Rehabilitation clinics need a lower limb exoskeleton with a walker frame, for people relearning to walk after a stroke or spinal injury. The wearer stands in the open front of a wheeled frame and holds its rails. Powered hips and knees move the legs, and the frame can carry part or all of the body weight. One therapist steers from behind, and a second must be able to reach the legs.

Either person must be able to stop all powered motion. A power failure must not drop the wearer. The exoskeleton must come off its frame without tools. Use is indoors on flat floors, with daily wiping down and no mains lead during a session.

This is a premium product: safety comes before price. The maker is a small machine-building shop. It can't pay for moulds at this volume, and its mill takes pieces up to about 1 m long.

| Need | Target or limit |
|---|---|
| Volume | 60 a year |
| Wearer | 1.55 to 1.90 m tall, up to 100 kg |
| Hip breadth | 300 to 380 mm |
| Weight carried | all of it, 1,000 N |
| Hip height with that weight hung | 600 to 950 mm |
| Free rise and fall of the pelvis in walking | 50 mm |
| Hip motion | 90° forward, 15° back |
| Knee motion | straight to 100° |
| Walking speed | 0.3 m/s |
| Handrail height | adjustable, 850 to 1,000 mm |
| Load on each front grip | 500 N down |
| Overall length | 1,900 mm |
| Doorway | 1,000 mm wide, 2,000 mm high |
| Mass without wearer | 120 kg |
| Supply | 24 V battery, 1 hour |

The designer's answer:

**What the wearer asks of the machine**

Three load cases govern: 1,000 N hung from the frame, 500 N on each front grip, and full weight on one slightly bent leg. From hip to shod sole, wearers of 1.55 to 1.90 m measure roughly 845 to 1,035 mm.

**Design decisions**

1. **Lift from behind.** An overhead gantry must clear a 1.90 m head and still fit under a 2,000 mm door, which leaves no room for a hoist. I put a 1,545 mm column behind the wearer, with two arms reaching forward to the pelvis. The front stays open.

2. **A long, low base.** Two 60 x 70 x 1.5 mm steel beams run 740 mm apart, on castors 1,450 mm apart. The wearer's weight falls between the axles. With the castors trailing, 100 x 1,198 / 1,450 = 83 kg of it rests on the front pair. With the frame's share, about 55 of its 103 kg, each front castor carries about 69 kg of its rated 100 kg, or 77 kg when he props his whole weight on the front grips. Aluminium tube of the same section would sag three times as far, about 9 mm instead of 3 mm.

3. **Rails without front posts.** A post near each grip would take the bending, but would stand between the therapist and the legs. Each rail is therefore a cantilever from one post: 500 N x 851 mm = 426 N m. The 32 x 2.4 mm S355 tube alone would see 277 MPa. A glued liner brings that to about 164 MPa at the post. The rail passes through one of six holes, 50 mm apart, so no telescoping clamp has to hold this moment.

4. **Straight guides on a welded frame.** The uprights are 1,383 mm long, too long for our mill. Both guide rails sit on one milled aluminium carrier, 920 x 390 mm, which is bolted to the uprights over peelable shims. The wearer hangs 569 mm ahead of the lift, so each of the four blocks sees 1,000 x 569 / 202 / 2 = 1,410 N from the wearer, against a 17 kN rating.

5. **A lift that rests while the pelvis moves.** Following 50 mm up and down in a 1.4 s step takes about 71 mm/s. A self-locking actuator of 3,000 N gives 20 mm/s. So the actuator only sets height, over 550 mm, and the carriage hangs from it on two springs of 7.4 N/mm. The full weight sinks them at most 1,000 / 14.8 = 68 mm of their 75 mm. Two dampers slow a collapse, and rubber buffers end the downward travel.

6. **Arms and dock.** Each arm is 30 x 40 x 3 mm S355 tube. Ahead of its gussets it sees 500 N x 546 mm / 3,780 mm³ = 72 MPa. The weld toes may reach 200 MPa, an estimate still to be tested; their fatigue life under stepping has to be worked out. A bolted flange would need tools, so the 7075 backplate drops into two hooked vices with T-handles, and two latches pin its lower ears.

7. **Hip and knee drives.** With the longest leg setting bent 9° under full weight, the load passes 38 mm from the knee: 38 N m. At the hip, about 24 kg of leg and drive, some 0.15 m ahead of the axis at the end of a long leg's swing, needs 35 N m.
   - A motor straight on a 100:1 strain wave gear gives 0.5 x 101 x 0.7 = 35 N m, too little.
   - A 30 to 36 tooth belt raises this to 42 N m. The gear is rated for 40 N m, with an 82 N m peak.
   - At the knee's 150°/s the motor turns 150 / 6 x 101 x 1.2 = 3,030 rpm, within its 3,050 rpm.
   - The gear's crossed roller bearing carries the leg.
   - At the gear's momentary 147 N m, each of six M6 output screws takes 1,170 N, and the slotted link sees 25 MPa.

   One module serves all four joints; the stop buffers and covers differ between hip and knee. Polyurethane buffers stop an overrun at an estimated 145 N m, to be tested.

8. **An ankle without a motor.** The foot follows the floor. In swing it only needs its toes held up: about 2.7 kg, 70 mm ahead of the axis, asks 1.9 N m. A coil spring gives 103 N x 25 mm = 2.6 N m with the toes 8° up.

9. **Fitting the body.** Thigh and shank links slide in their modules, over 370 to 490 and 360 to 480 mm. The hip arms slide from 320 to 460 mm between the links. At the widest setting the drive covers still clear the beams by 26 mm. Chest and waist bands would ride up under full weight, so a sit harness of 50 mm webbing carries it.

10. **Power, cables and stopping.** One 24 V, 7 Ah pack feeds the legs and another the lift.
    - Each leg's cable runs along the hip arm into the thigh cover, then loops behind the knee.
    - One stop button is on the column's back, and one is in the tip of each front grip: a stroke can take the use of either hand, and a button on the right alone would leave some wearers without a stop. All three lie in series. Each has separate contacts for the lift, the leg relays and the soft starts.
    - Without power the lift locks, the harness holds the wearer, and a hexagon key through the column lowers him.

**Making 60 a year without moulds**

- Frame: sawn and drilled steel tube with laser-cut plates, welded and powder coated. Closed tubes are vented.
- Column skin, tray and motor plates: laser-cut aluminium sheet. The shell is folded, and its exposed edges are broken by belt.
- Carrier, carriage and backplate: laser-cut plate, finished on the mill.
- Chassis, links, hip arms and dock: milled aluminium. Links and hip arms are 7075, hard anodised.
- Drive covers, pelvis housing and heel cups: printed PA12, painted, as moulds are ruled out.
- Output flanges and input shafts: turned C45.
- Harness and straps: webbing cut hot, which seals the ends.
- Bought: gears, motors, belts, encoders, actuator, guides, dampers, castors, batteries, buckles and stop buttons.

**Order of assembly and service**

1. Weld and coat the frame; set its nuts; fit castors, rails and grips.
2. Fit the tray, then the guide unit on its shims, the blocks, carriage, actuator, springs, dampers and arms.
3. Fit the lift's electrics, the shell, the rear panel, and the dock's cheeks, vices and jaws.
4. Build the four drive modules. The belt goes on with its motor.
5. Build the pelvis with battery and boards; add hip arms, modules, links and feet.
6. Lay the cables; close the covers; add cuffs, bands and harness.
7. Hook the exoskeleton into the dock, screw in the T-handles and clamp it, fit the latches and plug it in.

For service, the rear panel opens the column and the rear housing opens the pelvis.

**Check against the brief**

| Target | Verdict |
|---|---|
| 60 a year | Met in method: no moulds; the 1,070 mm posts have their rail holes cut on a gantry machine, and no other milled piece is over 1 m; shop hours to be worked out |
| Wearer's height | Met, with nothing to spare at 1.90 m: hip to insole 794 to 1,034 mm, against roughly 845 to 1,035 mm |
| Hip breadth | Met: 250 to 390 mm inside the harness |
| 1,000 N carried | Met by calculation for lift arms, guides and springs; welds, dock, hip arms and harness to be tested |
| Loaded hip height | Met: from below 530 to about 1,000 mm |
| Pelvis float | Open: 75 mm of travel, but 50 mm of it changes the support by 50 x 14.8 = 740 N; with the full weight hung, as little as 7 mm of it is left downward. Softer springs with a longer float have to be worked out |
| Hip and knee motion | Met in the joints: 108° and 21°; 112°. Behind an upright thigh the longest shank meets the column first, 560 x sin 100° = 551 mm against 538 mm: the buyer must say if 100° is needed standing, as the column must then stand further back |
| Walking speed | Met by calculation: 0.97 m stride in 2.8 s, 0.35 m/s |
| Rail height | Met: 820 to 1,070 mm |
| Grip load | Met by calculation for the rail, 164 MPa in S355; the post's 2 mm walls round it to be tested |
| Length | Met: 1,662 mm |
| Doorway | Met: 922 mm with castors turned out, 1,547 mm high |
| Mass | Met by estimate: the pieces add up to about 103 kg; to be weighed |
| 24 V, 1 hour | To be tested: 168 Wh allows the legs 168 W on average |
| Stops, power failure | Met in layout, with a button for either hand of the wearer and one for the therapist; to be tested |
| Removal without tools | Met: two T-handles, two latches, one plug |
| Reach to the legs | Met: 820 - 19 - 180 = 621 mm free between beam and lowest grip |
| Daily wiping | Not shown: foam pads and webbing to be tested with the clinic's disinfectant, and covered if they soak it up |
| Price | Not costed |

**Fingers and heels: not yet safe**

The model that follows has neither of these two changes yet, and both hold up its release.

- The gap between the covers at the knee is 39 mm with a 405 mm thigh, but under 25 mm below 391 mm, where it can crush a finger, so the therapist must guide the leg by its cuffs. The drive housings must end 391 - 370 = 21 mm higher, and their lower clamp screws and driver boards must move up with them. That would leave 34 - 21 = 13 mm between board and motor for the phase plug, so the board's layout has to be worked out first.
- Even with the shortest legs, only the controller keeps the heels off the column: with the hip 21° back and the shank level, the sole reaches 370 x sin 21° + 360 + 80 = 573 mm behind the hip, and the column stands at 538 mm. A soft contact strip down the column's front must cut the leg drives at a touch; its thickness has to be worked out from the leg's run-on.

**Trade-offs still open**

- A wearer whose legs exceed about 1,000 mm can't be hung clear of the floor. For the longest leg setting the lift must reach more than 1,050 - 1,009 = 41 mm higher, unless the buyer, still to be asked, can do without.
- The leg joints have no brakes, and the hip drives aren't meant to hold a seated wearer's legs in the air: 42 N m holds 24 kg only 0.18 m ahead of the axis. If the hip's 90° must be driven that way, a question for the buyer, it needs a stronger drive.

design.py (build123d, millimetres) builds the pieces and their assembly, and ends with product, the parts list, where each made piece names the folder of its shop programs. Part 1 of 5:

FILE: design.py
"""Lower limb rehabilitation exoskeleton, docked in its lifting walker frame.

The wearer faces -x; the left leg is at -y. A leg piece has its origin on its joint's axis, X down the link and Z outward.
"""
import math
from functools import cache

from build123d import *


HIP_X, HIP_Z = 357, 877
HALF_WIDTH = 200  # middle to the links' inner faces
THIGH, SHANK = 405, 390
SIDES = {"left": -1, "right": 1}
HIP_ANGLE = {"left": -11, "right": 35}  # forward
KNEE_ANGLE = {"left": 9, "right": 48}  # bent
ANKLE_ANGLE = 8  # toes up
HIP_RANGE, KNEE_RANGE, ANKLE_RANGE = (-21, 108), (-2, 112), (-25, 15)  # within these, the controller keeps the heels off the column
THIGH_RANGE, SHANK_RANGE, WIDTH_RANGE = (370, 490), (360, 480), (160, 230)
LIFT_RANGE, LIFT_SPEED, FLOAT = (-350, 200), 20, 75  # the carriage hangs on springs, and can sink this far before it meets its buffers
SOLE_LIFT = 100  # the lift raises the soles this far while the legs are set
STOP_LEAD = 1  # degrees before the controller's limit at which the lug meets its buffer; a knee that overruns at full speed stops 3 past the limit
SLIDE_PLAY = 0.2  # of milled and anodised bars in their channels
DOWEL_PRESS = 0.02  # holes for pressed m6 dowels are reamed this much under size
EDGE_BREAK = 0.4  # on the cut edges that a hand meets, where the piece is too long to tumble

# Welded frame
WALL, LIGHT_WALL, RAIL_WALL, TUBE_R, PLATE, WELD_VENT, WELD_CHAMFER = 2, 1.5, 2.4, 4, 1.9, 6, 1
RIVET_NUT_D, RIVET_NUT_LIP, RIVET_NUT_THREAD, CLINCH_HOLE = 6, 1, (-3.5, -9.5), 5.4  # M4 nuts for thin walls
TRACK = 370  # middle to each beam
BEAM_L, BEAM_W, BEAM_H, BEAM_Z = 1550, 60, 70, 110
BEAM_TOP, NOSE_X = BEAM_Z + BEAM_H, BEAM_L - BEAM_H
CASTOR_X, CASTOR_TRAIL, WHEEL_D = (70, 1520), 35, 75
CASTOR_PLATE, CASTOR_PLATE_T = (54, 55), 6
BOSS_D, BOSS_TOP, BOSS_ROOM = 20, 10, 26
CASTOR_H = BEAM_Z - CASTOR_PLATE_T
CUP_X, CUP_D, CUP_H, CUP_WALL, CUP_SCREWS = 42, 68, 40, 4, [(-14, 0), (14, 0)]
POST_X, POST_D, POST_TOP = 1020, 80, 1250
POST_L = POST_TOP - BEAM_TOP
SPINE, SPINE_X = 50, 1035  # square tube of the column's ladder
SPINE_FRONT, SPINE_BACK = SPINE_X - SPINE / 2, SPINE_X + SPINE / 2
CROSS_L = 2 * TRACK - BEAM_W

# Handrails
RAIL_D, RAIL_Z, RAIL_BACK, RAIL_BEND, RAIL_INWARD = 32, 970, 1615, 120, 265
FRONT_GRIP_D, FRONT_GRIP_L, REAR_GRIP_D, REAR_GRIP_X, GRIP_BORE = 38, 258, 42, 1305, 31
COLLAR_D, COLLAR_T, COLLAR_SCREWS = 66, 12, [(-18, -18), (18, 18)]  # the screws
POST_BACK, RAIL_HOLE, RAIL_LEVELS = POST_X + POST_D / 2, RAIL_D + 0.5, [RAIL_Z + 50 * k for k in range(-3, 3)]
LINER_D, LINER_WALL, LINER_X, LINER_SCREW_X = 26.9, 3.2, (610, 1160), 1110  # 3/4 inch pipe inside the rail
STOP_CAP_D, STOP_CAP_T, STOP_CAP_SKIRT, GRIP_STOP_THREAD, GRIP_STOP_L = 40, 8, 14, (16, 1), 36  # the wearer's stop buttons, M16 x 1, in the tips of both rails
GLAND_X, GLAND_L, STOP_LEAD_D = 940, 14, 3.5  # each lead runs inside its rail, and leaves it on the neutral axis for a socket in the column's side
PENDANT, PENDANT_X, PENDANT_DROP, PENDANT_TILT = (62, 22, 140), 873, 22, 16
CORD_D, CORD_COIL, CORD_PITCH = 4, 13, 10
CORD_SPINE = [(915, 33, 835), (950, 36, 775), (978, 42, 705), (940, 46, 668), (899, 52, 722), (925, 54, 850), (948, 28, 970), (960, -20, 1080)]  # x, outside the rail, z

# Column
COLUMN_X, COLUMN_HALF, COLUMN_TOP, SKIN, SKIN_R = (895, 1065), 210, 1545, 1.52, 2
COLUMN_L = COLUMN_TOP - SKIN - BEAM_Z
UPRIGHT_Y, UPRIGHT_Z = COLUMN_HALF - SKIN - SPINE / 2, BEAM_Z + SPINE
UPRIGHT_L, RUNG_L, TIE_L = COLUMN_L - SPINE, 2 * UPRIGHT_Y - SPINE, CROSS_L / 2 - COLUMN_HALF + SKIN
TIE_Z = 1193
RUNG_Z = (785, TIE_Z, COLUMN_TOP - SKIN - SPINE / 2)
CAP_SCREW_Y = (-130, 0, 130)
COLUMN_CLIPS = {label: (y, RUNG_Z[level]) for label, y, level in (("pendant", -120, 0), ("stop", -80, 0), ("link", -40, 0), ("loop", 20, 0), ("high", -120, 1), ("rail", 120, 1), ("grip", -80, 1))}
SLOT_W, SLOT_Z = 36, (435, 1120)
BRUSH_BACK, BRUSH_T, BRUSH_LAP = (4, 10), 1.5, 5  # brush strips close the slots from inside
CRANK_Z, CRANK_HOLE = 200, 10  # a hexagon key lets the lift down without power
PORT_X, PORT_Z, PORT_D = 980, 1280, 20
RAIL_SOCKET_AT = {"left": (998, PORT_Z + 60), "right": (987, PORT_Z)}  # the left one's lead passes behind the handset's plug
SIDE_SCREWS = [(x, z) for x in (1020, 1044) for z in (1472, 1301)] + [(1044, 760), (1044, 260)]  # the lower two
PANEL_SCREW_Z = (200, 630, 1060, 1500)
STOP_Z, LIFT_JACK, PANEL_VENT, PANEL_VENT_Z = 1100, (-60, 470), (100, 4), range(110, 171, 12)  # on the rear panel
STOP_HOLE, JACK_HOLE = 22.3, 8.2  # IEC 60947-5-1 button; M8 panel sockets

# Lift
GUIDE_W, GUIDE_Z, GUIDE_L = 20, 315, 920
GUIDE_HOLES = list(range(10, GUIDE_L, 60))  # size 20 profile rail, ISO 12090: M5 at 60
CARRIER_T, SEAT_T, CARRIER_Y, CARRIER_BAR, CARRIER_R = 9.53, 8, (167, 195), 22, 8  # one ladder of plate carries both rails
CARRIER_BAR_Z, CARRIER_BOLT_Z = (400, *RUNG_Z[:2]), [GUIDE_Z + z for z in (40, 220, 400, 520, 700, 880)]
CARRIER_BOSS_D, CARRIER_BOSS_BORE, CARRIER_BOSS_FLOOR, SHIM = 14, 10.5, 11, (6.4, 18, 1.5)  # shims of 0 to 3 take up the weldment's error
CARRIER_X = SPINE_FRONT - SHIM[2]
SEAT_X = CARRIER_X - SEAT_T
BLOCK_H, BLOCK_THREAD, BLOCK_Z, BLOCK_HOLES = 30, 6, (790, 992), [(y, z) for y in (-16, 16) for z in (-18, 18)]
CARRIAGE_T, CARRIAGE_Z, CARRIAGE_HALF = 15.88, (750, 1032), 205
CARRIAGE_X = SEAT_X - BLOCK_H - CARRIAGE_T
CARRIAGE_CLIP, CARRIAGE_PEAK, CARRIAGE_WAIST, CARRIAGE_R = (145, 835), (80, 26), 130, 16
WINDOW_HALF, WINDOW_SILL, WINDOW_EAVES, WINDOW_PEAK, WINDOW_R = 124, 38, 40, (72, -30), 16
ACTUATOR_X, EYE_Z, EYE_D, EYE_W, FORK_GAP, LUG_T = 926, (140, 1240), 10, 25, 26, 6.35
CLEVIS_GRIP, CLEVIS_L = 39, 45
FORK_T, FORK_HALF, FORK_Z = 25, 85, (-15, 17, 37)  # about the actuator's eye: the ears' ends, and the crossbar's two faces
HANGER_D, HANGER_Y, HANGER_L, HANGER_THREAD = 10, 55, 310, 50  # the long thread draws the spring up to its preload
HANGER_BLOCK, HANGER_NOSE, HANGER_SCREWS, HANGER_BUSH = (40, 38), 18, [(-13, 8), (13, 8)], (HANGER_D, 12, 18, 12)
FLOAT_D, FLOAT_WIRE, FLOAT_COILS, FLOAT_FITTED, FLOAT_FREE = 38, 4.8, 20, 210, 240  # two of 7.4 N/mm: 440 N bear carriage and legs, and the wearer's whole 1000 N sinks them 65
FLOAT_SLEEVE, FLOAT_SEAT, FLOAT_BUFFER_T = (HANGER_D + 1, 25), (HANGER_D + 0.5, FLOAT_D + 2, 4.76), 10
DAMPER_D, DAMPER_ROD_D, DAMPER_L, DAMPER_TUBE, DAMPER_EYE = 15, 6, 165, (14, 140), (8.1, 16, 10)  # two of 900 N s/m: a wearer who collapses stops short of the buffers
DAMPER_SPACER, DAMPER_TAB_W = (9, 20), 28
TRAY_HALF, TRAY_Z, TRAY_NOTCH = 200, (175, 375), (160, GUIDE_Z - 8)
TRAY_SCREW_Z, TRAY_HOLE, TRAY_HOLE_D = (195, 295), (-40, 200), 25
LIFT_BOX, LIFT_BOX_AT, LIFT_BATTERY_AT = (44, 130, 100), (-72, 300), (88, 275)
LIFT_BOX_SCREWS = [(-72, 0), (72, 0)]
BATTERY, BATTERY_WAIST, STRAP_T, STRAP_W, STRAP_SCREW = (40, 180, 70), 36, 1.21, 30, 45
BATTERY_PAD, PAD_SQUEEZE = (3, 28, 60), 1

# Lift arms and dock
ARM_Y, ARM_Z, ARM_W, ARM_H, ARM_WALL, ARM_R, ARM_X = 157, 891, 30, 40, 3, 4.5, 530
FOOT_PLATE, GUSSET, GUSSET_T = (60, 270), (45, 88), 3.04
FOOT_SCREWS = [(y, z) for y in (-17, 17) for z in (-101, 101)]
ARM_END = CARRIAGE_X - LUG_T
ARM_CLIP_X, ARM_CLIP_Y, ARM_PORT_X, ARM_PORT_D, FOOT_PORT_D = 600, -6, 690, 14, 20  # the dock's cable passes the column's slot inside the arm
BACK_X, BACK_T = 520, 9.53  # the backplate's rear face
BACK_FRONT = BACK_X - BACK_T
DOCK_T, CHEEK_L, CHEEK_Z, CHEEK_SCREW_X = 20, 178, (871, 940), (556, 636)
CHEEK_THREAD, KEY_HOLE, HOOK_RELIEF = 14, 15, 8
DOCK_Y = ARM_Y + (ARM_W + DOCK_T) / 2
VICE_X, VICE_Z, HOOK_TOP, VICE_POST, VICE_TOP, VICE_SCREW_X = (490, 680), 963, 981, (595, 620), 1022, (566, 655)
CLAMP_Z, JAW_ROD_Z, JAW_L, JAW_POCKET, JAW_TRAVEL = 1008, 990, 20, 5, 15
JAW_STEP, JAW_PAD_Z = 2, CLAMP_Z - 3  # the jaw bears in line with its screw only
LATCH_Z, LATCH_SCREW_X, LATCH_LEVER_X, LATCH_HOLE = 857, (530, 545), 565, 10

# Pelvis
PELVIS_Z, HIP_ARM_H, HIP_ARM_T, HIP_ARM_R, HIP_ARM_END = 1013, 60, 12, 36, 46
HIP_BLOCK, HIP_BLOCK_R, TONGUE_L, TONGUE_T, TONGUE_TAPER = (76, 72, 34), 6, 34, 14, 25
HIP_ARM_SCREWS = [(x, y) for x in (-19, 19) for y in (45, 61)]
HIP_BLOCK_SCREWS = [(x, y) for x in (-25, 25) for y in (-16, 16)]
GUIDE_Y, GUIDE_H, GUIDE_T, TAPE_W, TAPE_T = (56, 149), 90, 17, 10, 0.5  # the guides are lined with sliding tape
GUIDE_MOUTH_L, GUIDE_MOUTH_T = 37, 20  # outside the housing a guide is thicker, as the hip arm's twist bears on its mouth
LOCK_Y, LOCK_L, LOCK_TURNS, DOG_POINT, INDEX_HOLE, INDEX_PITCH = 138, 60, 4, (5.5, 4), (5.8, 5), 10  # dog point as ISO 4028 M8
KEEPER_AT, GROOVE_W, GROOVE_DEPTH = (95, -14), 6.2, 4.5  # a screw under the rear housing keeps each hip arm in its guide
GUIDE_SCREWS = [(y, z) for y in (-22.5, 22.5) for z in (-37.5, 37.5)]
EAR_Y, MAST_Y, LATCH_TAB_Y = 195, 68, (160, 168)  # the backplate's half widths
UPPER_EAR, LOWER_EAR = (VICE_Z, PELVIS_Z + GUIDE_H / 2), (878, 916)
WAIST_Y, EAR_ROOT_Y, EAR_ROOT_R = DOCK_Y - DOCK_T / 2 - 0.5, 160, 9  # its waist centres it between the vices, and is rounded out under the upper ears
BAND_POST, BAND_POST_HOLE = 20, 12.5  # steel posts take the bands' pull through the housing to the backplate
PACK_X, PACK_SEAM, PACK_HALF, PACK_Z, PACK_R, SHELL = (BACK_FRONT - BAND_POST, 565), 524, 110, (872, 1165), 22, 2.5
FRONT_BOSSES = [(y, z) for y in (-52, 52) for z in (900, 1148)]
REAR_BOSSES = [(s * y, z) for s in (-1, 1) for y, z in ((64, 977), (58, 1125))]
PACK_EDGE, PACK_BOSS_D, PACK_BOSS_BORE, BOSS_FLOOR = {"front": 6, "rear": 12}, 13, 8.5, 4
PACK_VENT, PACK_VENT_Z, CABLE_PORT = (70, 3), range(70, 111, 10), 9
SWITCH_AT, SWITCH_HOLE = (507, 1088), (12.8, 19.1)
DOCK_SOCKET_AT = (540, 985)  # in the rear housing's right wall
BATTERY_Z, POWER_Z, CONTROL_Z = 932, 1031, 1112
POWER_BOARD, CONTROL_BOARD, DRIVER_BOARD, BOARD_T, BOARD_INSET, BOARD_LIFT = (110, 84), (90, 60), (100, 60), 1.6, 5, 5
BOARD_R, BOARD_HOLE, LEG_SOCKET_PEG, LEG_SOCKET_SPAN = 3, 3.2, (48, 4), 8.4  # Mini-Fit 2 x 3: two pegs
LEG_CABLE_Z, LEG_CLIP_Y, HIP_CLIP_X = POWER_Z + LEG_SOCKET_PEG[1], (97, 165), 83
BAND_T, BAND_R, BAND_Z, BAND_SCREW_Z = 2, (125, 70), {"Chest band": 1102, "Waist band": 1012}, (-13, 13)
BANDS = {"Chest band": (76, 352, 165), "Waist band": (50, 335, 144)}  # height, depth, half width
BACK_PAD, BACK_PAD_Z = (20, 150, 250), 1030
SLING_W, SLING_BAR_Z, SLING_BOLT_Z, SLING_BOSS = 50, 975, 1038, 9  # a sit harness of polyester webbing carries the wearer
RISER_Y, RISER_STEP, RISER_END, RISER_TAIL, WEB_STOP, WEB_PINCH = HALF_WIDTH - 27, (64, 80), -70, 64, 18, 0.2  # each free end is turned back and bar-tacked, too thick to leave its buckle
SLING_RISE, SLING_ANGLE, SLING_REACH, SLING_LAP, SLING_R = 36, 55, 162, 9, 110  # the seat runs from the risers back and down under the buttocks
LOOP_DEEP, LOOP_HALF, LOOP_R, LOOP_SPARE, LOOP_AT, LOOP_TILT = 170, 74, 48, 150, (88, -21), 35  # the leg loops run from the fold of the buttock to the groin; they open, and take thighs of 450 to 730
HARNESS_PAD_T, SEAT_PAD_W, SEAT_PAD_WRAP, SEAT_PAD_R, LOOP_PAD_W, LOOP_PAD_R = 5, 90, 40, 100, 70, 45  # washable spacer fabric

# Drive module
HEAD_R, BODY_HALF, BODY_END, NECK_R = 59, 49, 258, 60
COVER_Z, COVER_EDGE, DOME_R, DOME_H = (14, 81), 25, 32, 3
COVER_BOSSES, COVER_REST = [(x, y) for x in (160, 232) for y in (-41, 41)], -51.5
LINK_W, LINK_T, LINK_HEAD_R = 54, 12, 35
CHASSIS_Z, HEAD_Z, FLOOR_Z, CHANNEL_X, CHASSIS_INSET, TRAY_INSET = (-1, 34), 13, 17, 75, 3, 6
NECK_END, MOTOR_ROOM = 108, 64  # the neck is solid round the motor, to well past the start of the channel's cheeks
CHASSIS_BORE, POCKET_R, MOTOR_POST_D, BOARD_POST_D, LINK_BOSS, LOBE_W = 77, 4.2, 10, 7, (20, 5), 10
COVER_BOSS_W, COVER_SCREW_Z, M3_HEAD_BORE = 8, 19, 6.2
CHASSIS_TOP, CHASSIS_END = CHASSIS_Z[1], BODY_END + BODY_HALF - CHASSIS_INSET
GEAR_D, GEAR_Z, SPLINE_D = 90, (32, 51), 70  # size 20 hat-type strain wave gear
GEAR_PCD, SPLINE_PCD, OUTPUT_PCD, PILOT_D, SPIGOT_D = 84, 62, 42, 28, 54
FLANGE_Z, STOP_LUG_Z, STOP_LUG_W, STOP_LUG_R, STOP_LUG_ROOT = (LINK_T, 22), (13.5, 21), 14, 51, 3.5
RECESS_R, RECESS_DEPTH, STOP_EAR, STOP_T = 52, 8.5, 9, 8
STOP_GUARD = (SPLINE_D + 1, 2 * (HEAD_R - CHASSIS_INSET - 1), 0.46)  # a ring that shuts the recess against fingers and cloth
BEARING_Z, BEARING_BORE, BEARING_D, BEARING_W = (16, 51), 10, 19, 5  # ball bearing 6800, ISO 15
SHAFT_D, JOURNAL_D, GROOVE_R = 12, BEARING_BORE + 0.01, 5.75  # journals m5; circlip groove DIN 471
WAVE_Z, KEY_L, KEY_W = (25, 38), 12, 4  # parallel key, DIN 6885 A
INPUT_COVER_Z, SEAL_D, SEAL_Z = 55, 18, (57.5, 61.5)
BELT_PITCH, BELT_W, TEETH, PULLEY_Z = 3, 9, {"motor": 30, "input": 36}, (63, 75)  # HTD 3M, ISO 13050
MOTOR_X, MOTOR_Z, MOTOR_D, MOTOR_SHAFT, MOTOR_PCD, MOTOR_PLATE, MOTOR_PLATE_T = 93, (21, 59), 60, 8, 43, (72, 61), 3.04
MOTOR_PILOT, BELT_TAKE_UP = 22, 1.5
MOTOR_POSTS = [(MOTOR_X + x, y) for x in (-28, 28) for y in (-24, 24)]
READ_HEAD_Z, READ_HEAD_W, READ_HEAD_SCREW = 22, 14, (48.5, 0)
DRIVER_X, DRIVER_Z = 218, 26
LINK_SCREW_X, LINK_PLATE, LINK_PLATE_T = (235, 280), (68, 26), 3.04
TICK_W, TICK_Y, TICK_DEPTH, TICK_PITCH = 1.3, (14, 23), 0.3, 10
LINK_RECESS_X, LINK_RECESS_W, LINK_RECESS_DEPTH = (-70, -44), 24, 0.8  # in both faces of the thigh link, above the knee
CLIP_HOLE, CLIP_Z, RIB_GRIP = 4.8, 5.5, 0.1  # ribbed plugs and stems are plain and this much over size
P_CLIP_REACH, P_CLIP_FOOT = 10, 2.4  # screw to cable; under the screw's head
HEAD_CLIP_R, HEAD_CLIP_ANGLES, HEAD_PORT = 51, (115, 55), (121, 153)
WALL_CLIP_X, WALL_CLIP_Y, ENTRY_ANGLE, EXIT_ANGLE = (103, 137), 41, 60, 65

# Cuffs
CUFF_X, CUFF_W, CUFF_T, CUFF_REACH, CUFF_Z = 172, 84, 6.35, 63, -85
CUFF_SCREWS = [(x, y) for x in (-28, 28) for y in (-36.5, 36.5)]
CUFF_SHIFT = {"thigh": 0, "shank": -8}  # set forward by the bracket's second row of holes
CUFF_LOOP = {"thigh": (165, 73), "shank": (118, 68)}  # the straps' depth and half width
LEG_PLATE_H, LEG_PLATE_T, LEG_PAD_T, WEB_W, WEB_T, WEB_X = 145, 3, 8, 38, 2, (-22, 22)
CUFF_RIVETS, RIVET_HOLE = [(v, w) for v in (-16, 16) for w in WEB_X], 4.1
BRACKET_FRONT, BRACKET_END, BRACKET_R, COVER_KEY_HOLE = 62, 28, 10, 4.1
WING_Y, WING_L, WING_ANGLE, WING_R = 30, 26, 22, 20
BUCKLE_SLOT, BUCKLE_BAR = 12, 6  # middle to each slot; the bars' thickness
TAIL, TAIL_ANGLE, TAIL_Y = (95, 25), 22, 46

# Ankle and foot
ANKLE_H, TREAD_T, SOLE_T, INSOLE_T = 80, 6, 6.35, 3.5
SOLE_TOP = ANKLE_H - TREAD_T - SOLE_T
ANKLE_T, ANKLE_CHEEK_T, ANKLE_Y, ANKLE_TOP, ANKLE_PIN, BUSH_D = 14.5, 6.35, (-78, 42), 14, 12, 14
ANKLE_PIN_L, ANKLE_WASHER_T, ANKLE_BUSH, BUSH_FLANGE = 28, 1, (ANKLE_PIN, BUSH_D, 20, 7), 1  # a bush: bore, outside, flange, length
ANKLE_BOLTS, ANKLE_FEET = [(43, -61), (43, -36), (60, -8), (31, 32)], (-70, -52, -34, 35)
EYE_R, FINGER_R, FINGER_L, SHANK_TAPER = 15, 7, 44, 52
ROOM_FLOOR, SPRING_FLOOR = 53, 35  # the ankle block's room for the finger and the spring
ABUTMENT_TOP, ABUTMENT_ROOT = 22, 8  # the block's rear wall, on which the finger lands flat with the toes up
SPRING_X, SPRING_WALL, SPRING_PIN = 25, -70, (6, 35)
SPRING_D, SPRING_WIRE, SPRING_COILS, SPRING_FITTED, SPRING_FREE = 13.5, 2.5, 16, 65.5, 71  # 18.7 N/mm: 3.7 N m lift the toes of a level sole
HEEL, BALL, TOE, TOE_ANGLE, TOE_R, SOLE_MIDDLE, HEEL_HALF, BALL_HALF = 80, 150, 60, 12, 55, -66, 45, 55
HEEL_CUP_FRONT, HEEL_CUP_WALL, HEEL_CUP_FLANGE = -22, 3, 19
HEEL_CUP_H, HEEL_CUP_EAR, HEEL_SCREWS = 45, 32, [(-30, -33), (-30, 33), (-68, 0)]
INSTEP_X, INSTEP_H, INSTEP_SCREW, INSOLE_LEAD = 98, 72, 70, (-48, 20)
ANKLE_WEB_W, ANKLE_STRAP_AT, ANKLE_STRAP_ANGLE, ANKLE_STRAP_H, FOOT_STRAP_R, FOOT_STRAP_END = 25, (-29, 22), 42, 112, 22, 45  # it draws the heel into its cup

PITCH = {3: 0.5, 4: 0.7, 5: 0.8, 6: 1, 8: 1.25, 10: 1.5, 12: 1.75}  # ISO 261 coarse
CORE = {3: 2.5, 4: 3.3, 5: 4.2, 6: 5, 8: 6.8, 10: 8.5, 12: 10.2}
CLEAR = {3: 3.4, 4: 4.5, 5: 5.5, 6: 6.6, 8: 9}  # ISO 273 medium
ADD, CUT, KEEP = Mode.ADD, Mode.SUBTRACT, Mode.INTERSECT


# Features. Across X a point is (y, z), across Y (x, z), across Z (x, y).
def polar(r, angle, x=0):
    return x + r * math.cos(math.radians(angle)), r * math.sin(math.radians(angle))


def bolt_circle(d, count, start=0):
    return [polar(d / 2, start + 360 * k / count) for k in range(count)]


def shifted(points, du, dv):
    return [(u + du, v + dv) for u, v in points]


def both(points):
    """The points and their mirror images in the first axis, in order round an outline."""
    return [*points, *[(p[0], -p[1], *p[2:]) for p in reversed(points)]]


def facing(point, way, x_dir=None):
    return Location(Plane(origin=point, x_dir=x_dir, z_dir=way) if x_dir else Plane(origin=point, z_dir=way))


def spot(axis, level, uv):
    return {"X": (level, *uv), "Y": (uv[0], level, uv[1]), "Z": (*uv, level)}[axis]


def block(x, y, z, mode=ADD):
    with Locations((min(x), min(y), min(z))):
        Box(abs(x[1] - x[0]), abs(y[1] - y[0]), abs(z[1] - z[0]), align=Align.MIN, mode=mode)


def rods(d, span, at=((0, 0),), axis="Z", mode=ADD):
    with Locations(*[facing(spot(axis, sum(span) / 2, p), spot(axis, 1, (0, 0))) for p in at]):
        Cylinder(d / 2, abs(span[1] - span[0]), mode=mode)


def holes(d, span, at=((0, 0),), axis="Z"):
    rods(d, span, at, axis, CUT)


def tapped(d, span, at=((0, 0),), axis="Z"):
    """Blind threads from span[0] to span[1]; the tap drill goes two pitches further."""
    holes(d, span, at, axis)
    holes(CORE[d], (span[0], span[1] + math.copysign(2 * PITCH[d], span[1] - span[0])), at, axis)


def lead_in(d, size, span, at=((0, 0),), axis="Z"):
    """A 45 degree chamfer on the mouth, at span[0], of holes that run toward span[1]."""
    with Locations(*[facing(spot(axis, span[0], p), spot(axis, span[1] - span[0], (0, 0))) for p in at]):
        Cone(d / 2 + size, d / 2, size, align=(Align.CENTER, Align.CENTER, Align.MIN), mode=CUT)


def countersunk(d, span, at, axis="Z"):
    """Clearance holes for ISO 10642 screws, with the heads at span[0]."""
    holes(CLEAR[d], span, at, axis)
    lead_in(CLEAR[d], (2.25 * d - CLEAR[d]) / 2, span, at, axis)


def prism(sketch, span, axis="Z", mode=ADD):
    plane = {"X": Plane.YZ.offset(min(span)), "Y": Plane.XZ.offset(-max(span)), "Z": Plane.XY.offset(min(span))}[axis]
    extrude(plane * sketch, abs(span[1] - span[0]), dir=plane.z_dir, mode=mode)


def turned(profile, mode=ADD, place=Location()):
    """Revolves (r, z) corners about the Z of place."""
    revolve(place * (Plane.XZ * outline(profile)), Axis.Z.located(place), mode=mode)


def rounding(before, corner, after, r):
    """Start, middle and end of the arc that rounds a corner."""
    c = Vector(*corner[:2])
    a, b = (Vector(*before[:2]) - c).normalized(), (Vector(*after[:2]) - c).normalized()
    half = math.radians(a.get_angle(b)) / 2
    return c + a * r / math.tan(half), c + (a + b).normalized() * (r / math.sin(half) - r), c + b * r / math.tan(half)


def outline(corners):
    """A closed sketch through corners (u, v), or (u, v, radius) where they are rounded."""
    arcs = [rounding(corners[k - 1], c, corners[(k + 1) % len(corners)], c[2]) if len(c) > 2 else (Vector(*c),) for k, c in enumerate(corners)]
    with BuildSketch() as sketch:
        with BuildLine():
            for before, arc in zip(arcs[-1:] + arcs, arcs):
                if (before[-1] - arc[0]).length > 1e-6:
                    Line(before[-1], arc[0])
                if len(arc) > 1:
                    ThreePointArc(*arc)
        make_face()
    return sketch.sketch


def symmetric(half):
    """An outline from its corners at +u."""
    return outline(half + [(-u, *rest) for u, *rest in reversed(half)])


def panel(u, v, r):
    return outline([(u[0], v[0], r), (u[1], v[0], r), (u[1], v[1], r), (u[0], v[1], r)])


def pad(w, h, r):
    return panel((-w / 2, w / 2), (-h / 2, h / 2), r)


def slots(width, *runs):
    with BuildSketch() as sketch:
        for a, b in runs:
            SlotCenterPoint((Vector(a) + Vector(b)) / 2, b, width)
    return sketch.sketch


def vents(length, width, levels):
    return slots(width, *[[(u, v) for u in about(length)] for v in levels])


def strip(course, t):
    """Section of bent sheet. course: the corners of its middle line, (u, v, inside radius) at each bend."""
    points = [Vector(*c[:2]) for c in course]
    ways = [(b - a).normalized() for a, b in zip(points, points[1:])]
    edges = {1: [], -1: []}
    for point, corner, a, b in zip(points, course, ways[:1] + ways, ways + ways[-1:]):
        mitre = Vector(0, 0, 1).cross(a + b) / (1 + a.dot(b))
        for side, edge in edges.items():
            p = point + mitre * side * t / 2
            edge.append((p.X, p.Y, *[r + t * (a.cross(b).Z * side < 0) for r in corner[2:]]))
    return outline(edges[-1] + edges[1][::-1])


def tube(w, h, span, axis, wall=WALL, r=TUBE_R):
    prism(pad(w, h, r), span, axis)
    prism(pad(w - 2 * wall, h - 2 * wall, r - wall), span, axis, CUT)


def about(size):
    return -size / 2, size / 2


def hexagon(flats):
    return outline(bolt_circle(flats / math.cos(math.pi / 6), 6))


def rim(part, axis, end=-1):
    return part.faces().sort_by(axis)[end].outer_wire().edges()


# Welded frame
def rivet_nut_holes(face, at, axis="Z", d=RIVET_NUT_D):
    holes(d, (face, 0), at, axis)
    lead_in(d, RIVET_NUT_LIP, (face, 0), at, axis)


def make_beam():
    with BuildPart() as p:
        tube(BEAM_W, BEAM_H, (PLATE, NOSE_X), "X", LIGHT_WALL)
        holes(BOSS_ROOM, (-BEAM_H / 2, 0), [(CASTOR_X[0], 0)])
        rivet_nut_holes(BEAM_H / 2, shifted(CUP_SCREWS, CUP_X, 0))
        holes(WELD_VENT, (0, BEAM_H / 2), [(POST_X, 0)])
    return p.part


def make_beam_plate():
    with BuildPart() as p:
        prism(pad(BEAM_W, BEAM_H, TUBE_R), (0, PLATE), "X")
    return p.part


NOSE_R = BEAM_H - TUBE_R - PLATE
NOSE_COURSE = both([(BEAM_H - PLATE, (PLATE - BEAM_W) / 2), (PLATE / 2, (PLATE - BEAM_W) / 2, TUBE_R - PLATE)])
NOSE_SKIN_COURSE = [(0, BEAM_H - PLATE / 2), (BEAM_H - PLATE / 2, BEAM_H - PLATE / 2, NOSE_R), (BEAM_H - PLATE / 2, 0)]


def make_beam_nose():
    """Floor and quarter-round cheeks of a beam's rear end; X is up and Z rearward."""
    with BuildPart() as p:
        reach = BEAM_H - PLATE
        prism(strip(NOSE_COURSE, PLATE), (0, reach))
        prism(outline([(0, 0), (reach, 0), (reach, reach, NOSE_R), (0, reach)]), about(2 * BEAM_W), "Y", KEEP)
        holes(BOSS_ROOM, (0, PLATE), [(0, CASTOR_X[1] - NOSE_X)], "X")
    return p.part


def make_nose_skin():
    with BuildPart() as p:
        prism(strip(NOSE_SKIN_COURSE, PLATE), about(BEAM_W))
    return p.part


def make_castor_plate():
    """Carries the castor's moment out to the beam's side walls."""
    with BuildPart() as p:
        block(*map(about, (*CASTOR_PLATE, CASTOR_PLATE_T)))
        holes(BOSS_D, about(CASTOR_PLATE_T))
    return p.part


BOSS_PROFILE = [(BOSS_D / 2 - 1, BOSS_TOP), (BOSS_D / 2 - 0.05, BOSS_TOP - 1), (BOSS_D / 2 - 0.05, -CASTOR_PLATE_T)]


def make_castor_boss():
    with BuildPart() as p:
        turned([(0, BOSS_TOP), *BOSS_PROFILE, (0, -CASTOR_PLATE_T)])
        holes(12, (-CASTOR_PLATE_T, BOSS_TOP))  # M12 castor stem
    return p.part


POST_NUTS, POST_NUT_D = [at for z in RAIL_LEVELS for at in shifted(COLLAR_SCREWS, 0, z)], 7


def make_post():
    """The handrail passes through one of a row of holes, which sets its height."""
    with BuildPart() as p:
        tube(POST_D, BEAM_W, (0, POST_L), "Z")
        row = [(0, z - BEAM_TOP) for z in RAIL_LEVELS]
        holes(RAIL_HOLE, about(POST_D), row, "X")
        for face in about(POST_D):
            lead_in(RAIL_HOLE, EDGE_BREAK, (face, 0), row, "X")
        rivet_nut_holes(POST_D / 2, shifted(POST_NUTS, 0, -BEAM_TOP), "X", POST_NUT_D)
    return p.part


def make_crossmember():
    with BuildPart() as p:
        tube(SPINE, SPINE, about(CROSS_L), "Y")
        rivet_nut_holes(-SPINE / 2, [(0, y) for y in CAP_SCREW_Y])
    return p.part


def make_upright():
    """Drilled alike on both sides, so that it serves left and right."""
    with BuildPart() as p:
        tube(SPINE, SPINE, (0, UPRIGHT_L), "Z", LIGHT_WALL)
        for face in about(SPINE):
            rivet_nut_holes(face, shifted(SIDE_SCREWS, -SPINE_X, -UPRIGHT_Z), "Y")
        rivet_nut_holes(SPINE / 2, [(0, z - UPRIGHT_Z) for z in PANEL_SCREW_Z], "X")
        rivet_nut_holes(-SPINE / 2, [(0, z - UPRIGHT_Z) for z in TRAY_SCREW_Z], "X")
        holes(CARRIER_BOSS_D, about(SPINE), [(0, z - UPRIGHT_Z) for z in CARRIER_BOLT_Z], "X")
    return p.part


def make_rung():
    with BuildPart() as p:
        tube(SPINE, SPINE, about(RUNG_L), "Y", LIGHT_WALL)
        rivet_nut_holes(SPINE / 2, [(0, y) for y in CAP_SCREW_Y])
    return p.part


def make_post_tie():
    with BuildPart() as p:
        tube(SPINE, SPINE, about(TIE_L), "Y", LIGHT_WALL)
        holes(WELD_VENT, (-SPINE / 2, 0))
    return p.part


CARRIER_BOSS_PROFILE = [(CARRIER_BOSS_D / 2 - inset, z) for inset, z in ((WELD_CHAMFER, 0), (0, WELD_CHAMFER), (0, SPINE - WELD_CHAMFER), (WELD_CHAMFER, SPINE))]


def make_carrier_boss():
    """Welded into both walls of an upright and dressed flush; a screw inside it draws the rail carrier onto its shim."""
    with BuildPart() as p:
        turned([(0, 0), *CARRIER_BOSS_PROFILE, (0, SPINE)])
        holes(CLEAR[6], (0, SPINE))
        holes(CARRIER_BOSS_BORE, (CARRIER_BOSS_FLOOR, SPINE))
    return p.part


def make_actuator_lug():
    with BuildPart() as p:
        reach, low, high = SPINE_FRONT - ACTUATOR_X, BEAM_Z + TUBE_R - EYE_Z[0], UPRIGHT_Z - TUBE_R - EYE_Z[0]
        prism(outline([(reach, low), (reach, high), (-high, high, 14), (-high, low, 14)]), about(LUG_T), "Y")
        holes(EYE_D + 0.2, about(LUG_T), axis="Y")
    return p.part


CUP_PROFILE = [(CUP_D / 2 - 0.5, CUP_H), (CUP_D / 2, CUP_H - 0.5), (CUP_D / 2, 0)]
CUP_BORE = [(CUP_D / 2 - CUP_WALL + 0.5, CUP_H), (CUP_D / 2 - CUP_WALL, CUP_H - 0.5), (CUP_D / 2 - CUP_WALL, CUP_WALL)]


def make_front_cup():
    with BuildPart() as p:
        turned([*CUP_PROFILE, (0, 0), (0, CUP_WALL), *CUP_BORE[::-1]])
        holes(CLEAR[4], (0, CUP_WALL), CUP_SCREWS)
    return p.part


def make_castor_stem():
    with BuildPart() as p:
        turned([(0, 15), (6, 15), (6, -5), (23, -5, 2), (23, -11), (6, -11), (6, -15), (10, -15), (10, -18), (0, -18)])
        prism(hexagon(22), (-5, 0))
    return p.part


AXLE = (CASTOR_TRAIL, WHEEL_D / 2 - CASTOR_H)


def make_castor_fork():
    with BuildPart() as p:
        prism(outline([(-18, -11.05), (56, -17, 6), (56, -27), (36, -29, 6), (AXLE[0] + 15, AXLE[1] - 11, 9), (AXLE[0] - 12, AXLE[1] - 11, 12), (-18, -38, 20)]), about(36), "Y")
        rods(48, (-26, -11.05))
        block((-11, 60), about(28), (-90, -24), CUT)
        prism(outline([(50, -17), (64, -19), (90, -27, 1), (90, -32, 1), (62, -27), (50, -23)]), about(26), "Y")  # brake pedal
        holes(12.1, (-15, -10))
        holes(22, (-30, -14.95))
        rods(8, about(36), [AXLE], "Y")
        for side in SIDES.values():
            rods(14, (side * 18, side * 21), [AXLE], "Y")
    return p.part


def make_castor_wheel():
    with BuildPart() as p:
        turned(both([(4.05, 13.8), (11, 13.8), (13, 7), (26, 7), (28, 11.5), (31, 11.5)]))
    return p.part


def make_castor_tyre():
    with BuildPart() as p:
        turned(both([(31, 12), (WHEEL_D / 2, 12, 5)]))
    return p.part


def tube_plug(w, h, wall, r, top):
    with BuildPart() as p:
        prism(pad(w, h, r), (0, top))
        fillet(rim(p, Axis.Z), top / 2)
        tube(w - 2 * wall + RIB_GRIP, h - 2 * wall + RIB_GRIP, (-12, 0), "Z", 1.2, r - wall)
    return p.part


def make_post_plug():
    return tube_plug(POST_D, BEAM_W, WALL, TUBE_R, 4)


def make_arm_plug():
    return tube_plug(ARM_W, ARM_H, ARM_WALL, ARM_R, 3)


# Handrails
def round_bend(d, bore, start):
    """A tube along the handrail, from x = start round the rear bend."""
    a, b, c = rounding((0, 0), (RAIL_BACK, 0), (RAIL_BACK, RAIL_INWARD), RAIL_BEND)
    with BuildLine() as path:
        Line((start, 0), a)
        ThreePointArc(a, b, c)
        Line(c, (RAIL_BACK, RAIL_INWARD))
    with BuildSketch(Plane.YZ.offset(start)) as ring:
        Circle(d / 2)
        Circle(bore / 2, mode=CUT)
    sweep(ring.sketch, path.line)


def make_handrail():
    """Left and right are drilled alike, for the stop buttons' leads."""
    with BuildPart() as p:
        rods(RAIL_D, (0, POST_BACK), axis="X")
        holes(RAIL_D - 2 * RAIL_WALL, (0, POST_BACK), axis="X")
        holes(CLEAR[8], (0, RAIL_D), [(GLAND_X, 0)], "Y")
    return p.part


def make_rail_liner():
    """Doubles the handrail where it leaves the post, and stands out behind as the push handle's spigot."""
    with BuildPart() as p:
        rods(LINER_D, LINER_X, axis="X")
        holes(LINER_D - 2 * LINER_WALL, LINER_X, axis="X")
        holes(6, (0, RAIL_D), [(LINER_SCREW_X, 0)], "Y")
        holes(8, (0, RAIL_D), [(GLAND_X, 0)], "Y")
    return p.part


def make_push_handle():
    with BuildPart() as p:
        round_bend(RAIL_D, RAIL_D - 2 * RAIL_WALL, POST_BACK)
        holes(CLEAR[6], (0, RAIL_D), [(LINER_SCREW_X, 0)], "Y")
    return p.part


def make_rear_grip():
    with BuildPart() as p:
        round_bend(REAR_GRIP_D, GRIP_BORE, REAR_GRIP_X)
        turned([(0, 0), (REAR_GRIP_D / 2, 0), (REAR_GRIP_D / 2, 7, 6), (0, 7)], place=facing((RAIL_BACK, RAIL_INWARD, 0), (0, 1, 0)))
    return p.part


def make_open_grip():
    with BuildPart() as p:
        turned([(GRIP_BORE / 2, STOP_CAP_SKIRT), (FRONT_GRIP_D / 2, STOP_CAP_SKIRT), (FRONT_GRIP_D / 2, FRONT_GRIP_L, 1.5), (GRIP_BORE / 2, FRONT_GRIP_L)])
    return p.part


STOP_CAP_PROFILE = [(STOP_CAP_D / 2 - 2, -STOP_CAP_T), (STOP_CAP_D / 2, 2 - STOP_CAP_T)]
STOP_CAP_BORE = [(RAIL_D / 2 + 0.7, STOP_CAP_SKIRT), (RAIL_D / 2 + 0.2, STOP_CAP_SKIRT - 0.5), (RAIL_D / 2 + 0.2, 0)]


def make_stop_cap():
    """Sits over a rail's end and carries the wearer's stop button."""
    with BuildPart() as p:
        turned([(0, -STOP_CAP_T), *STOP_CAP_PROFILE, (STOP_CAP_D / 2, STOP_CAP_SKIRT), *STOP_CAP_BORE, (0, 0)])
        holes(GRIP_STOP_THREAD[0], (-STOP_CAP_T, 0))
        holes(4, (0, STOP_CAP_D), [(0, STOP_CAP_SKIRT / 2)], "X")
    return p.part


def make_grip_stop():
    with BuildPart() as p:
        r = GRIP_STOP_THREAD[0] / 2
        turned([(0, -GRIP_STOP_L), (7, -GRIP_STOP_L), (7, -12), (r, -12), (r, 0), (10, 0), (10, 4), (7, 4), (7, 9), (15, 9), (15, 18, 5), (0, 18)])
    return p.part


def make_cable_gland():
    with BuildPart() as p:
        turned([(0, -6), (4, -6), (4, 0), (5, 0), (5, GLAND_L, 2), (0, GLAND_L)])
        prism(hexagon(11), (0, 3))
        prism(hexagon(11), (6, 11))
        holes(STOP_LEAD_D, (-6, GLAND_L))
    return p.part


COLLAR_PROFILE = [(COLLAR_D / 2 - 1, COLLAR_T), (COLLAR_D / 2, COLLAR_T - 1), (COLLAR_D / 2, 0)]
COLLAR_BORE = [(COLLAR_D / 2 - 2.5, COLLAR_T), (COLLAR_D / 2 - 2.5, COLLAR_T / 2), (RAIL_D / 2 + 0.1, COLLAR_T / 2), (RAIL_D / 2 + 0.1, 0)]


def make_rail_collar():
    """Dished, so that the weld and the screws' heads lie inside its rim."""
    with BuildPart() as p:
        turned([*COLLAR_PROFILE, *COLLAR_BORE[::-1]])
        holes(CLEAR[5], (0, COLLAR_T), COLLAR_SCREWS)
    return p.part


PENDANT_FACE = -RAIL_D / 2 - 4 - PENDANT[1]
PENDANT_KEYS = [(x, 12) for x in (-14, 14)]


def make_pendant():
    """Hangs from a swivel clip; its origin is on the rail's axis."""
    with BuildPart() as p:
        wide, thick, high = PENDANT
        prism(panel(about(wide), (-high / 2 - PENDANT_DROP, high / 2 - PENDANT_DROP), 13), (PENDANT_FACE, PENDANT_FACE + thick), "Y")
        fillet(rim(p, Axis.Y), 6)
        for inset, mode in ((1.5, CUT), (4, ADD)):  # groove of the keypad's seal
            prism(Pos(0, -PENDANT_DROP) * pad(wide - 2 * inset, high - 2 * inset, 13 - inset), (PENDANT_FACE, PENDANT_FACE + 1), "Y", mode)
        turned([(0, 0), (7, 0), (4, -22), (0, -22)], place=Pos(0, PENDANT_FACE + 9, -high / 2 - PENDANT_DROP))
    return p.part


def make_pendant_seal():
    with BuildPart() as p:
        for inset, mode in ((1.5, ADD), (4, CUT)):
            prism(Pos(0, -PENDANT_DROP) * pad(PENDANT[0] - 2 * inset, PENDANT[2] - 2 * inset, 13 - inset), (PENDANT_FACE - 0.5, PENDANT_FACE + 1), "Y", mode)
    return p.part


def make_pendant_key():
    with BuildPart() as p:
        prism(pad(16, 15, 4), (-1.5, 0), "Y")
    return p.part


def make_pendant_clip():
    with BuildPart() as p:
        rods(14, (PENDANT_FACE + PENDANT[1], -10), axis="Y")
        holes(11, (-RAIL_D, 0), axis="Y")
        rods(RAIL_D + 3, about(24), axis="X")
        holes(RAIL_D, about(24), axis="X")
        block(about(24), (0, RAIL_D), about(RAIL_D - 1.2), CUT)
    return p.part


# Column
SHELL_COURSE = both([(COLUMN_X[1] - COLUMN_X[0], SKIN / 2 - COLUMN_HALF), (SKIN / 2, SKIN / 2 - COLUMN_HALF, SKIN_R)])


def folded_shell():
    """The column's shell as it leaves the brake."""
    with BuildPart() as p:
        across, x0 = about(3 * COLUMN_HALF), COLUMN_X[0]
        prism(strip(SHELL_COURSE, SKIN), (0, COLUMN_L))
        for side in SIDES.values():
            prism(Pos(side * ARM_Y, -BEAM_Z) * panel(about(SLOT_W), SLOT_Z, 8), (0, SKIN), "X", CUT)
        for z in (SPINE / 2, TIE_Z - BEAM_Z):  # notches round the crossmember and the ties
            prism(Pos(SPINE_X - x0 + 5, z) * pad(SPINE + 24, SPINE + 10, 4), across, "Y", CUT)
        holes(CLEAR[4], across, shifted(SIDE_SCREWS, -x0, -BEAM_Z), "Y")
        holes(PORT_D, (-COLUMN_HALF, 0), [(PORT_X - x0, PORT_Z - BEAM_Z)], "Y")
        holes(CRANK_HOLE, (0, COLUMN_HALF), [(ACTUATOR_X - x0, CRANK_Z - BEAM_Z)], "Y")
        for name, side in SIDES.items():
            holes(JACK_HOLE, (0, side * COLUMN_HALF), shifted([RAIL_SOCKET_AT[name]], -x0, -BEAM_Z), "Y")
    return p.part


def make_column_shell():
    """Slots, notches, the key's hole and the rear edges are broken; both ends lie under the caps."""
    with BuildPart() as p:
        add(folded_shell())
        front, (left, *_, right) = p.faces().sort_by(Axis.X)[0], p.faces().sort_by(Axis.Y)
        rims = {e for wire in front.inner_wires() for e in wire.edges()}
        rims |= {e for side in (left, right) for e in side.outer_wire().edges() if e.center().X > SPINE and SKIN < e.center().Z < COLUMN_L - SKIN}
        rims |= {e for e in right.edges().filter_by(GeomType.CIRCLE) if math.isclose(e.radius, CRANK_HOLE / 2)}
        rims |= set(p.edges().filter_by(Axis.Z).group_by(Axis.X)[-1])
        chamfer([e for e in p.edges() if e in rims], EDGE_BREAK)
    return p.part


def make_slot_brush():
    """Two strips whose bristles meet in the slot's middle; its origin is on the shell's inner face, level with the arm."""
    with BuildPart() as p:
        (thick, wide), (low, high) = BRUSH_BACK, (z - ARM_Z for z in SLOT_Z)
        block((0, thick), about(SLOT_W + 2 * wide), (low - BRUSH_LAP, high + BRUSH_LAP))
        block((0, thick - BRUSH_T), about(SLOT_W), (low, high), CUT)
        block((0, thick), about(0.5), (low, high), CUT)
        block((0, thick), about(ARM_W + 0.5), about(ARM_H + 0.5), CUT)  # the bristles are one sheet, parted round the arm
    return p.part


PANEL_SCREWS = [(side * UPRIGHT_Y, z) for side in SIDES.values() for z in PANEL_SCREW_Z]


def make_rear_panel():
    with BuildPart() as p:
        prism(panel(about(2 * (COLUMN_HALF - 2)), (0, COLUMN_L), 2), (0, SKIN), "X")
        prism(vents(*PANEL_VENT, PANEL_VENT_Z), (0, SKIN), "X", CUT)
        chamfer(p.faces().sort_by(Axis.X)[-1].edges(), EDGE_BREAK)
        holes(CLEAR[4], (0, SKIN), shifted(PANEL_SCREWS, 0, -BEAM_Z), "X")
        holes(STOP_HOLE, (0, SKIN), [(0, STOP_Z - BEAM_Z)], "X")
        holes(JACK_HOLE, (0, SKIN), shifted([LIFT_JACK], 0, -BEAM_Z), "X")
    return p.part


def make_column_cap():
    with BuildPart() as p:
        prism(panel([x - SPINE_X for x in COLUMN_X], about(2 * COLUMN_HALF), SKIN_R + SKIN), (0, SKIN))
        holes(CLEAR[4], (0, SKIN), [(0, y) for y in CAP_SCREW_Y])
    return p.part

def make_pendant_socket():
    with BuildPart() as p:
        turned([(0, -16), (PORT_D / 2, -16), (PORT_D / 2, 0), (14, 0), (14, 4, 2), (6, 4), (6, -6), (0, -6)])
    return p.part


def make_socket_nut():
    return make_nut(PORT_D, 24, 5)


def make_pendant_plug():
    with BuildPart() as p:
        turned([(0, -6), (6, -6), (6, 20, 4), (0, 20)])
        turned([(0, 0), (4.5, 0), (3.5, 26), (0, 26)], place=facing((0, 0, 12), (1, 0, 0)))
    return p.part


def make_stop_button():
    with BuildPart() as p:
        turned([(0, -14), (11, -14), (11, 0), (15, 0), (15, 10), (10, 10), (10, 18), (20, 18), (20, 30, 7), (0, 30)])
    return p.part


def make_stop_contacts():
    with BuildPart() as p:
        block(about(48), about(30), (-38, -SKIN))
        holes(22, (-14, 0))
    return p.part


# Lift
GUIDE_SECTION = both([(0, GUIDE_W / 2), (-7, GUIDE_W / 2), (-9.5, 7.5), (-11.5, 7.5), (-14, GUIDE_W / 2), (-16, GUIDE_W / 2), (-17.5, 8.5)])
CARRIER_BOLTS = [(side * UPRIGHT_Y, z) for side in SIDES.values() for z in CARRIER_BOLT_Z]
RAIL_SCREWS = [(side * UPRIGHT_Y, GUIDE_Z + z) for side in SIDES.values() for z in GUIDE_HOLES]


def make_rail_carrier():
    """Both rails' seats and shoulders are milled in one set-up. Its origin is on its rear face, at the rails' lower end."""
    with BuildPart() as p:
        through, (inner, outer) = (-CARRIER_T, 0), CARRIER_Y
        prism(panel(about(2 * outer), (0, GUIDE_L), 2), through, "X")
        bars = [-CARRIER_BAR, *[z - GUIDE_Z for z in CARRIER_BAR_Z], GUIDE_L + CARRIER_BAR]
        for low, high in zip(bars, bars[1:]):
            prism(panel(about(2 * inner), (low + CARRIER_BAR / 2, high - CARRIER_BAR / 2), CARRIER_R), through, "X", CUT)
        for side in SIDES.values():
            block((-CARRIER_T, -SEAT_T), (side * (UPRIGHT_Y - GUIDE_W / 2), side * outer), (0, GUIDE_L), CUT)
        for d, at in ((5, RAIL_SCREWS), (6, CARRIER_BOLTS), (CLIP_HOLE, COLUMN_CLIPS.values())):
            holes(d, through, shifted(at, 0, -GUIDE_Z), "X")
    return p.part


def make_carrier_shim():
    return ring(*SHIM)


def make_guide_rail():
    with BuildPart() as p:
        prism(outline(GUIDE_SECTION), (0, GUIDE_L))
        holes(6, (-18, 0), [(0, z) for z in GUIDE_HOLES], "X")
        holes(9.5, (-18, -9), [(0, z) for z in GUIDE_HOLES], "X")
    return p.part


def make_guide_block():
    with BuildPart() as p:
        block((-BLOCK_H, -4.6), about(44), about(50.5))
        block((1 - BLOCK_H, -4.6), about(43), about(77.5))
        prism(outline([(x - 0.05 * (x < -17), y + math.copysign(0.05, y)) for x, y in GUIDE_SECTION]), about(80), mode=CUT)
        holes(5, (-BLOCK_H, BLOCK_THREAD - BLOCK_H), BLOCK_HOLES, "X")
    return p.part


CARRIAGE_SCREWS = [(side * UPRIGHT_Y + y, zb + z) for side in SIDES.values() for zb in BLOCK_Z for y, z in BLOCK_HOLES]
CARRIAGE_BORE = (9.5, 5.2)  # diameter and depth of the counterbores
HANGER_Z = EYE_Z[1] + FORK_Z[1] - BUSH_FLANGE - HANGER_BLOCK[1] / 2  # the middle of the hanger blocks
DAMPER_Y, DAMPER_Z = FORK_HALF + DAMPER_EYE[2] / 2, EYE_Z[1] + sum(FORK_Z[1:]) / 2  # the upper eyes
DAMPER_BOLTS = [(side * DAMPER_Y, DAMPER_Z - DAMPER_L) for side in SIDES.values()]
HANGER_BOLTS = [at for side in SIDES.values() for at in shifted(HANGER_SCREWS, side * HANGER_Y, HANGER_Z)]


def make_carriage():
    """Its origin is on its front face, level with the arms."""
    with BuildPart() as p:
        through, (low, high), eye = (0, CARRIAGE_T), (z - ARM_Z for z in CARRIAGE_Z), EYE_Z[1] - ARM_Z
        prism(symmetric([(CARRIAGE_HALF, low, 8), (CARRIAGE_HALF, high, CARRIAGE_R), (CARRIAGE_PEAK[0], eye + CARRIAGE_PEAK[1], CARRIAGE_R)]), through, "X")
        window = [(WINDOW_HALF, low + WINDOW_SILL), (WINDOW_HALF, high + WINDOW_EAVES), (WINDOW_PEAK[0], eye + WINDOW_PEAK[1])]
        prism(symmetric([(*corner, WINDOW_R) for corner in window]), through, "X", CUT)
        for side in SIDES.values():
            prism(Pos(side * (ARM_Y + FOOT_PLATE[0]), 0) * pad(FOOT_PLATE[0], CARRIAGE_WAIST, CARRIAGE_R), through, "X", CUT)
        tabs = shifted(DAMPER_BOLTS, 0, -ARM_Z)
        prism(slots(DAMPER_TAB_W, *[((y, z), (math.copysign(WINDOW_HALF, y), z)) for y, z in tabs]), through, "X")
        holes(8, through, tabs, "X")
        holes(CLEAR[5], through, shifted(CARRIAGE_SCREWS, 0, -ARM_Z), "X")
        holes(CARRIAGE_BORE[0], (0, CARRIAGE_BORE[1]), shifted(CARRIAGE_SCREWS, 0, -ARM_Z), "X")
        holes(8, through, shifted(FOOT_SCREWS, ARM_Y, 0) + shifted(FOOT_SCREWS, -ARM_Y, 0), "X")
        holes(6, through, shifted(HANGER_BOLTS, 0, -ARM_Z), "X")
        holes(4, through, shifted([CARRIAGE_CLIP], 0, -ARM_Z), "X")
        holes(FOOT_PORT_D, through, [(ARM_Y, 0)], "X")
    return p.part


FORK_W, HANGER_BACK = FORK_GAP + 2 * LUG_T, CARRIAGE_X - ACTUATOR_X


def make_actuator_fork():
    """A crossbar on the actuator's eye, from which the two hanger rods reach down through the carriage's blocks; a damper hangs from each end."""
    with BuildPart() as p:
        low, under, top = FORK_Z
        ear = [(FORK_GAP / 2, under + 1, 4.2), (FORK_GAP / 2, low), (FORK_W / 2, low), (FORK_W / 2, under, 4.2)]
        prism(symmetric([*ear, (FORK_HALF, under, 2), (FORK_HALF, top, 2)]), about(FORK_T), "X")
        for side in SIDES.values():
            tapped(8, (side * FORK_HALF, side * (FORK_HALF - 17)), [(0, DAMPER_Z - EYE_Z[1])], "Y")
        holes(HANGER_D, (under, top), both([(0, HANGER_Y)]))
        holes(EYE_D + 0.2, about(FORK_W), axis="Y")
    return p.part


def make_hanger_rod():
    with BuildPart() as p:
        rods(HANGER_D, (-HANGER_L, 0))
    return p.part


def make_hanger_block():
    """Stands on a float spring and slides on its rod."""
    with BuildPart() as p:
        wide, high = HANGER_BLOCK
        prism(panel((-HANGER_NOSE, HANGER_BACK), about(wide), 1.5), about(high))
        holes(HANGER_BUSH[1], about(high))
        for end in about(high):
            lead_in(HANGER_BUSH[1], 0.5, (end, 0))
        holes(CLEAR[6], (-HANGER_NOSE, HANGER_BACK), HANGER_SCREWS, "X")
    return p.part


def flanged_bush(bore, d, flange, length):
    with BuildPart() as p:
        r, end = bore / 2 + 0.02, BUSH_FLANGE - length
        turned([(r, end), (d / 2, end), (d / 2, 0), (flange / 2, 0), (flange / 2, BUSH_FLANGE), (r, BUSH_FLANGE)])
    return p.part


def make_hanger_bush():
    return flanged_bush(*HANGER_BUSH)


def make_float_spring():
    return ring(FLOAT_D - 2 * FLOAT_WIRE, FLOAT_D, FLOAT_FITTED)


FLOAT_SLEEVE_L = FLOAT_FITTED - FLOAT - BUSH_FLANGE - FLOAT_BUFFER_T


def make_float_sleeve():
    """Keeps the spring straight, and carries the buffer that ends the float."""
    return ring(*FLOAT_SLEEVE, FLOAT_SLEEVE_L)


def make_float_buffer():
    return ring(*FLOAT_SLEEVE, FLOAT_BUFFER_T)


def damper_eye(axis, neck):
    bore, d, thick = DAMPER_EYE
    prism(slots(d, ((0, 0), (0, neck / 2))), about(thick), axis)
    rods(thick - 1, (neck / 2, neck * 1.2))
    holes(bore, about(thick), axis=axis)


def make_damper_body():
    with BuildPart() as p:
        top, end = DAMPER_TUBE
        damper_eye("Y", -top)
        rods(DAMPER_D, (-top, -end))
        holes(DAMPER_ROD_D + 0.1, (-top - 6, -end))
    return p.part


def make_damper_rod():
    with BuildPart() as p:
        damper_eye("X", DAMPER_TUBE[0])
        rods(DAMPER_ROD_D, (DAMPER_TUBE[0], DAMPER_L - DAMPER_TUBE[0] - 11))
    return p.part


def make_damper_spacer():
    return ring(*DAMPER_SPACER, HANGER_BACK - DAMPER_EYE[2] / 2)


def make_float_seat():
    return ring(*FLOAT_SEAT)


PISTON_L, BORE_FOOT = 30, 110
BORE_TOP = BORE_FOOT + PISTON_L + LIFT_RANGE[1] - LIFT_RANGE[0]


def make_actuator_body():
    """Worm gear case, motor and outer tube; the rod's piston ends the stroke at both ends of the bore."""
    with BuildPart() as p:
        prism(panel(about(30), (-15, 30), 12), about(EYE_W), "Y")
        prism(panel(about(56), (-30, 94), 26), (UPRIGHT_Z - TUBE_R - EYE_Z[0] + 1, 92))
        turned([(0, 92), (27, 92), (27, 220, 8), (0, 220)], place=Pos(0, 64))
        turned([(0, 92), (22, 92), (22, BORE_TOP + 20, 3), (0, BORE_TOP + 20)])
        rods(16, (90, 104), [(0, CRANK_Z - EYE_Z[0])], "Y")
        prism(Pos(0, CRANK_Z - EYE_Z[0]) * hexagon(6), (96, 104), "Y", CUT)
        holes(36, (BORE_FOOT, BORE_TOP))
        holes(30.1, (BORE_TOP, BORE_TOP + 20))
        holes(EYE_D + 0.1, about(30), axis="Y")
    return p.part


def make_actuator_rod():
    with BuildPart() as p:
        foot = BORE_FOOT - (EYE_Z[1] - EYE_Z[0] + LIFT_RANGE[0])
        turned([(0, foot), (17.95, foot), (17.95, foot + PISTON_L), (15, foot + PISTON_L), (15, -30), (0, -30)])
        prism(panel(about(26), (-40, 14), 10), about(EYE_W), "Y")
        holes(EYE_D + 0.1, about(30), axis="Y")
    return p.part


def make_clevis_pin():
    with BuildPart() as p:
        r, groove = EYE_D / 2, -CLEVIS_GRIP
        turned([(0, 4), (9, 4), (9, 0), (r, 0), (r, groove), (4, groove), (4, groove - 1.05), (r, groove - 1.05), (r, 1 - CLEVIS_L), (4, -CLEVIS_L), (0, -CLEVIS_L)])
    return p.part
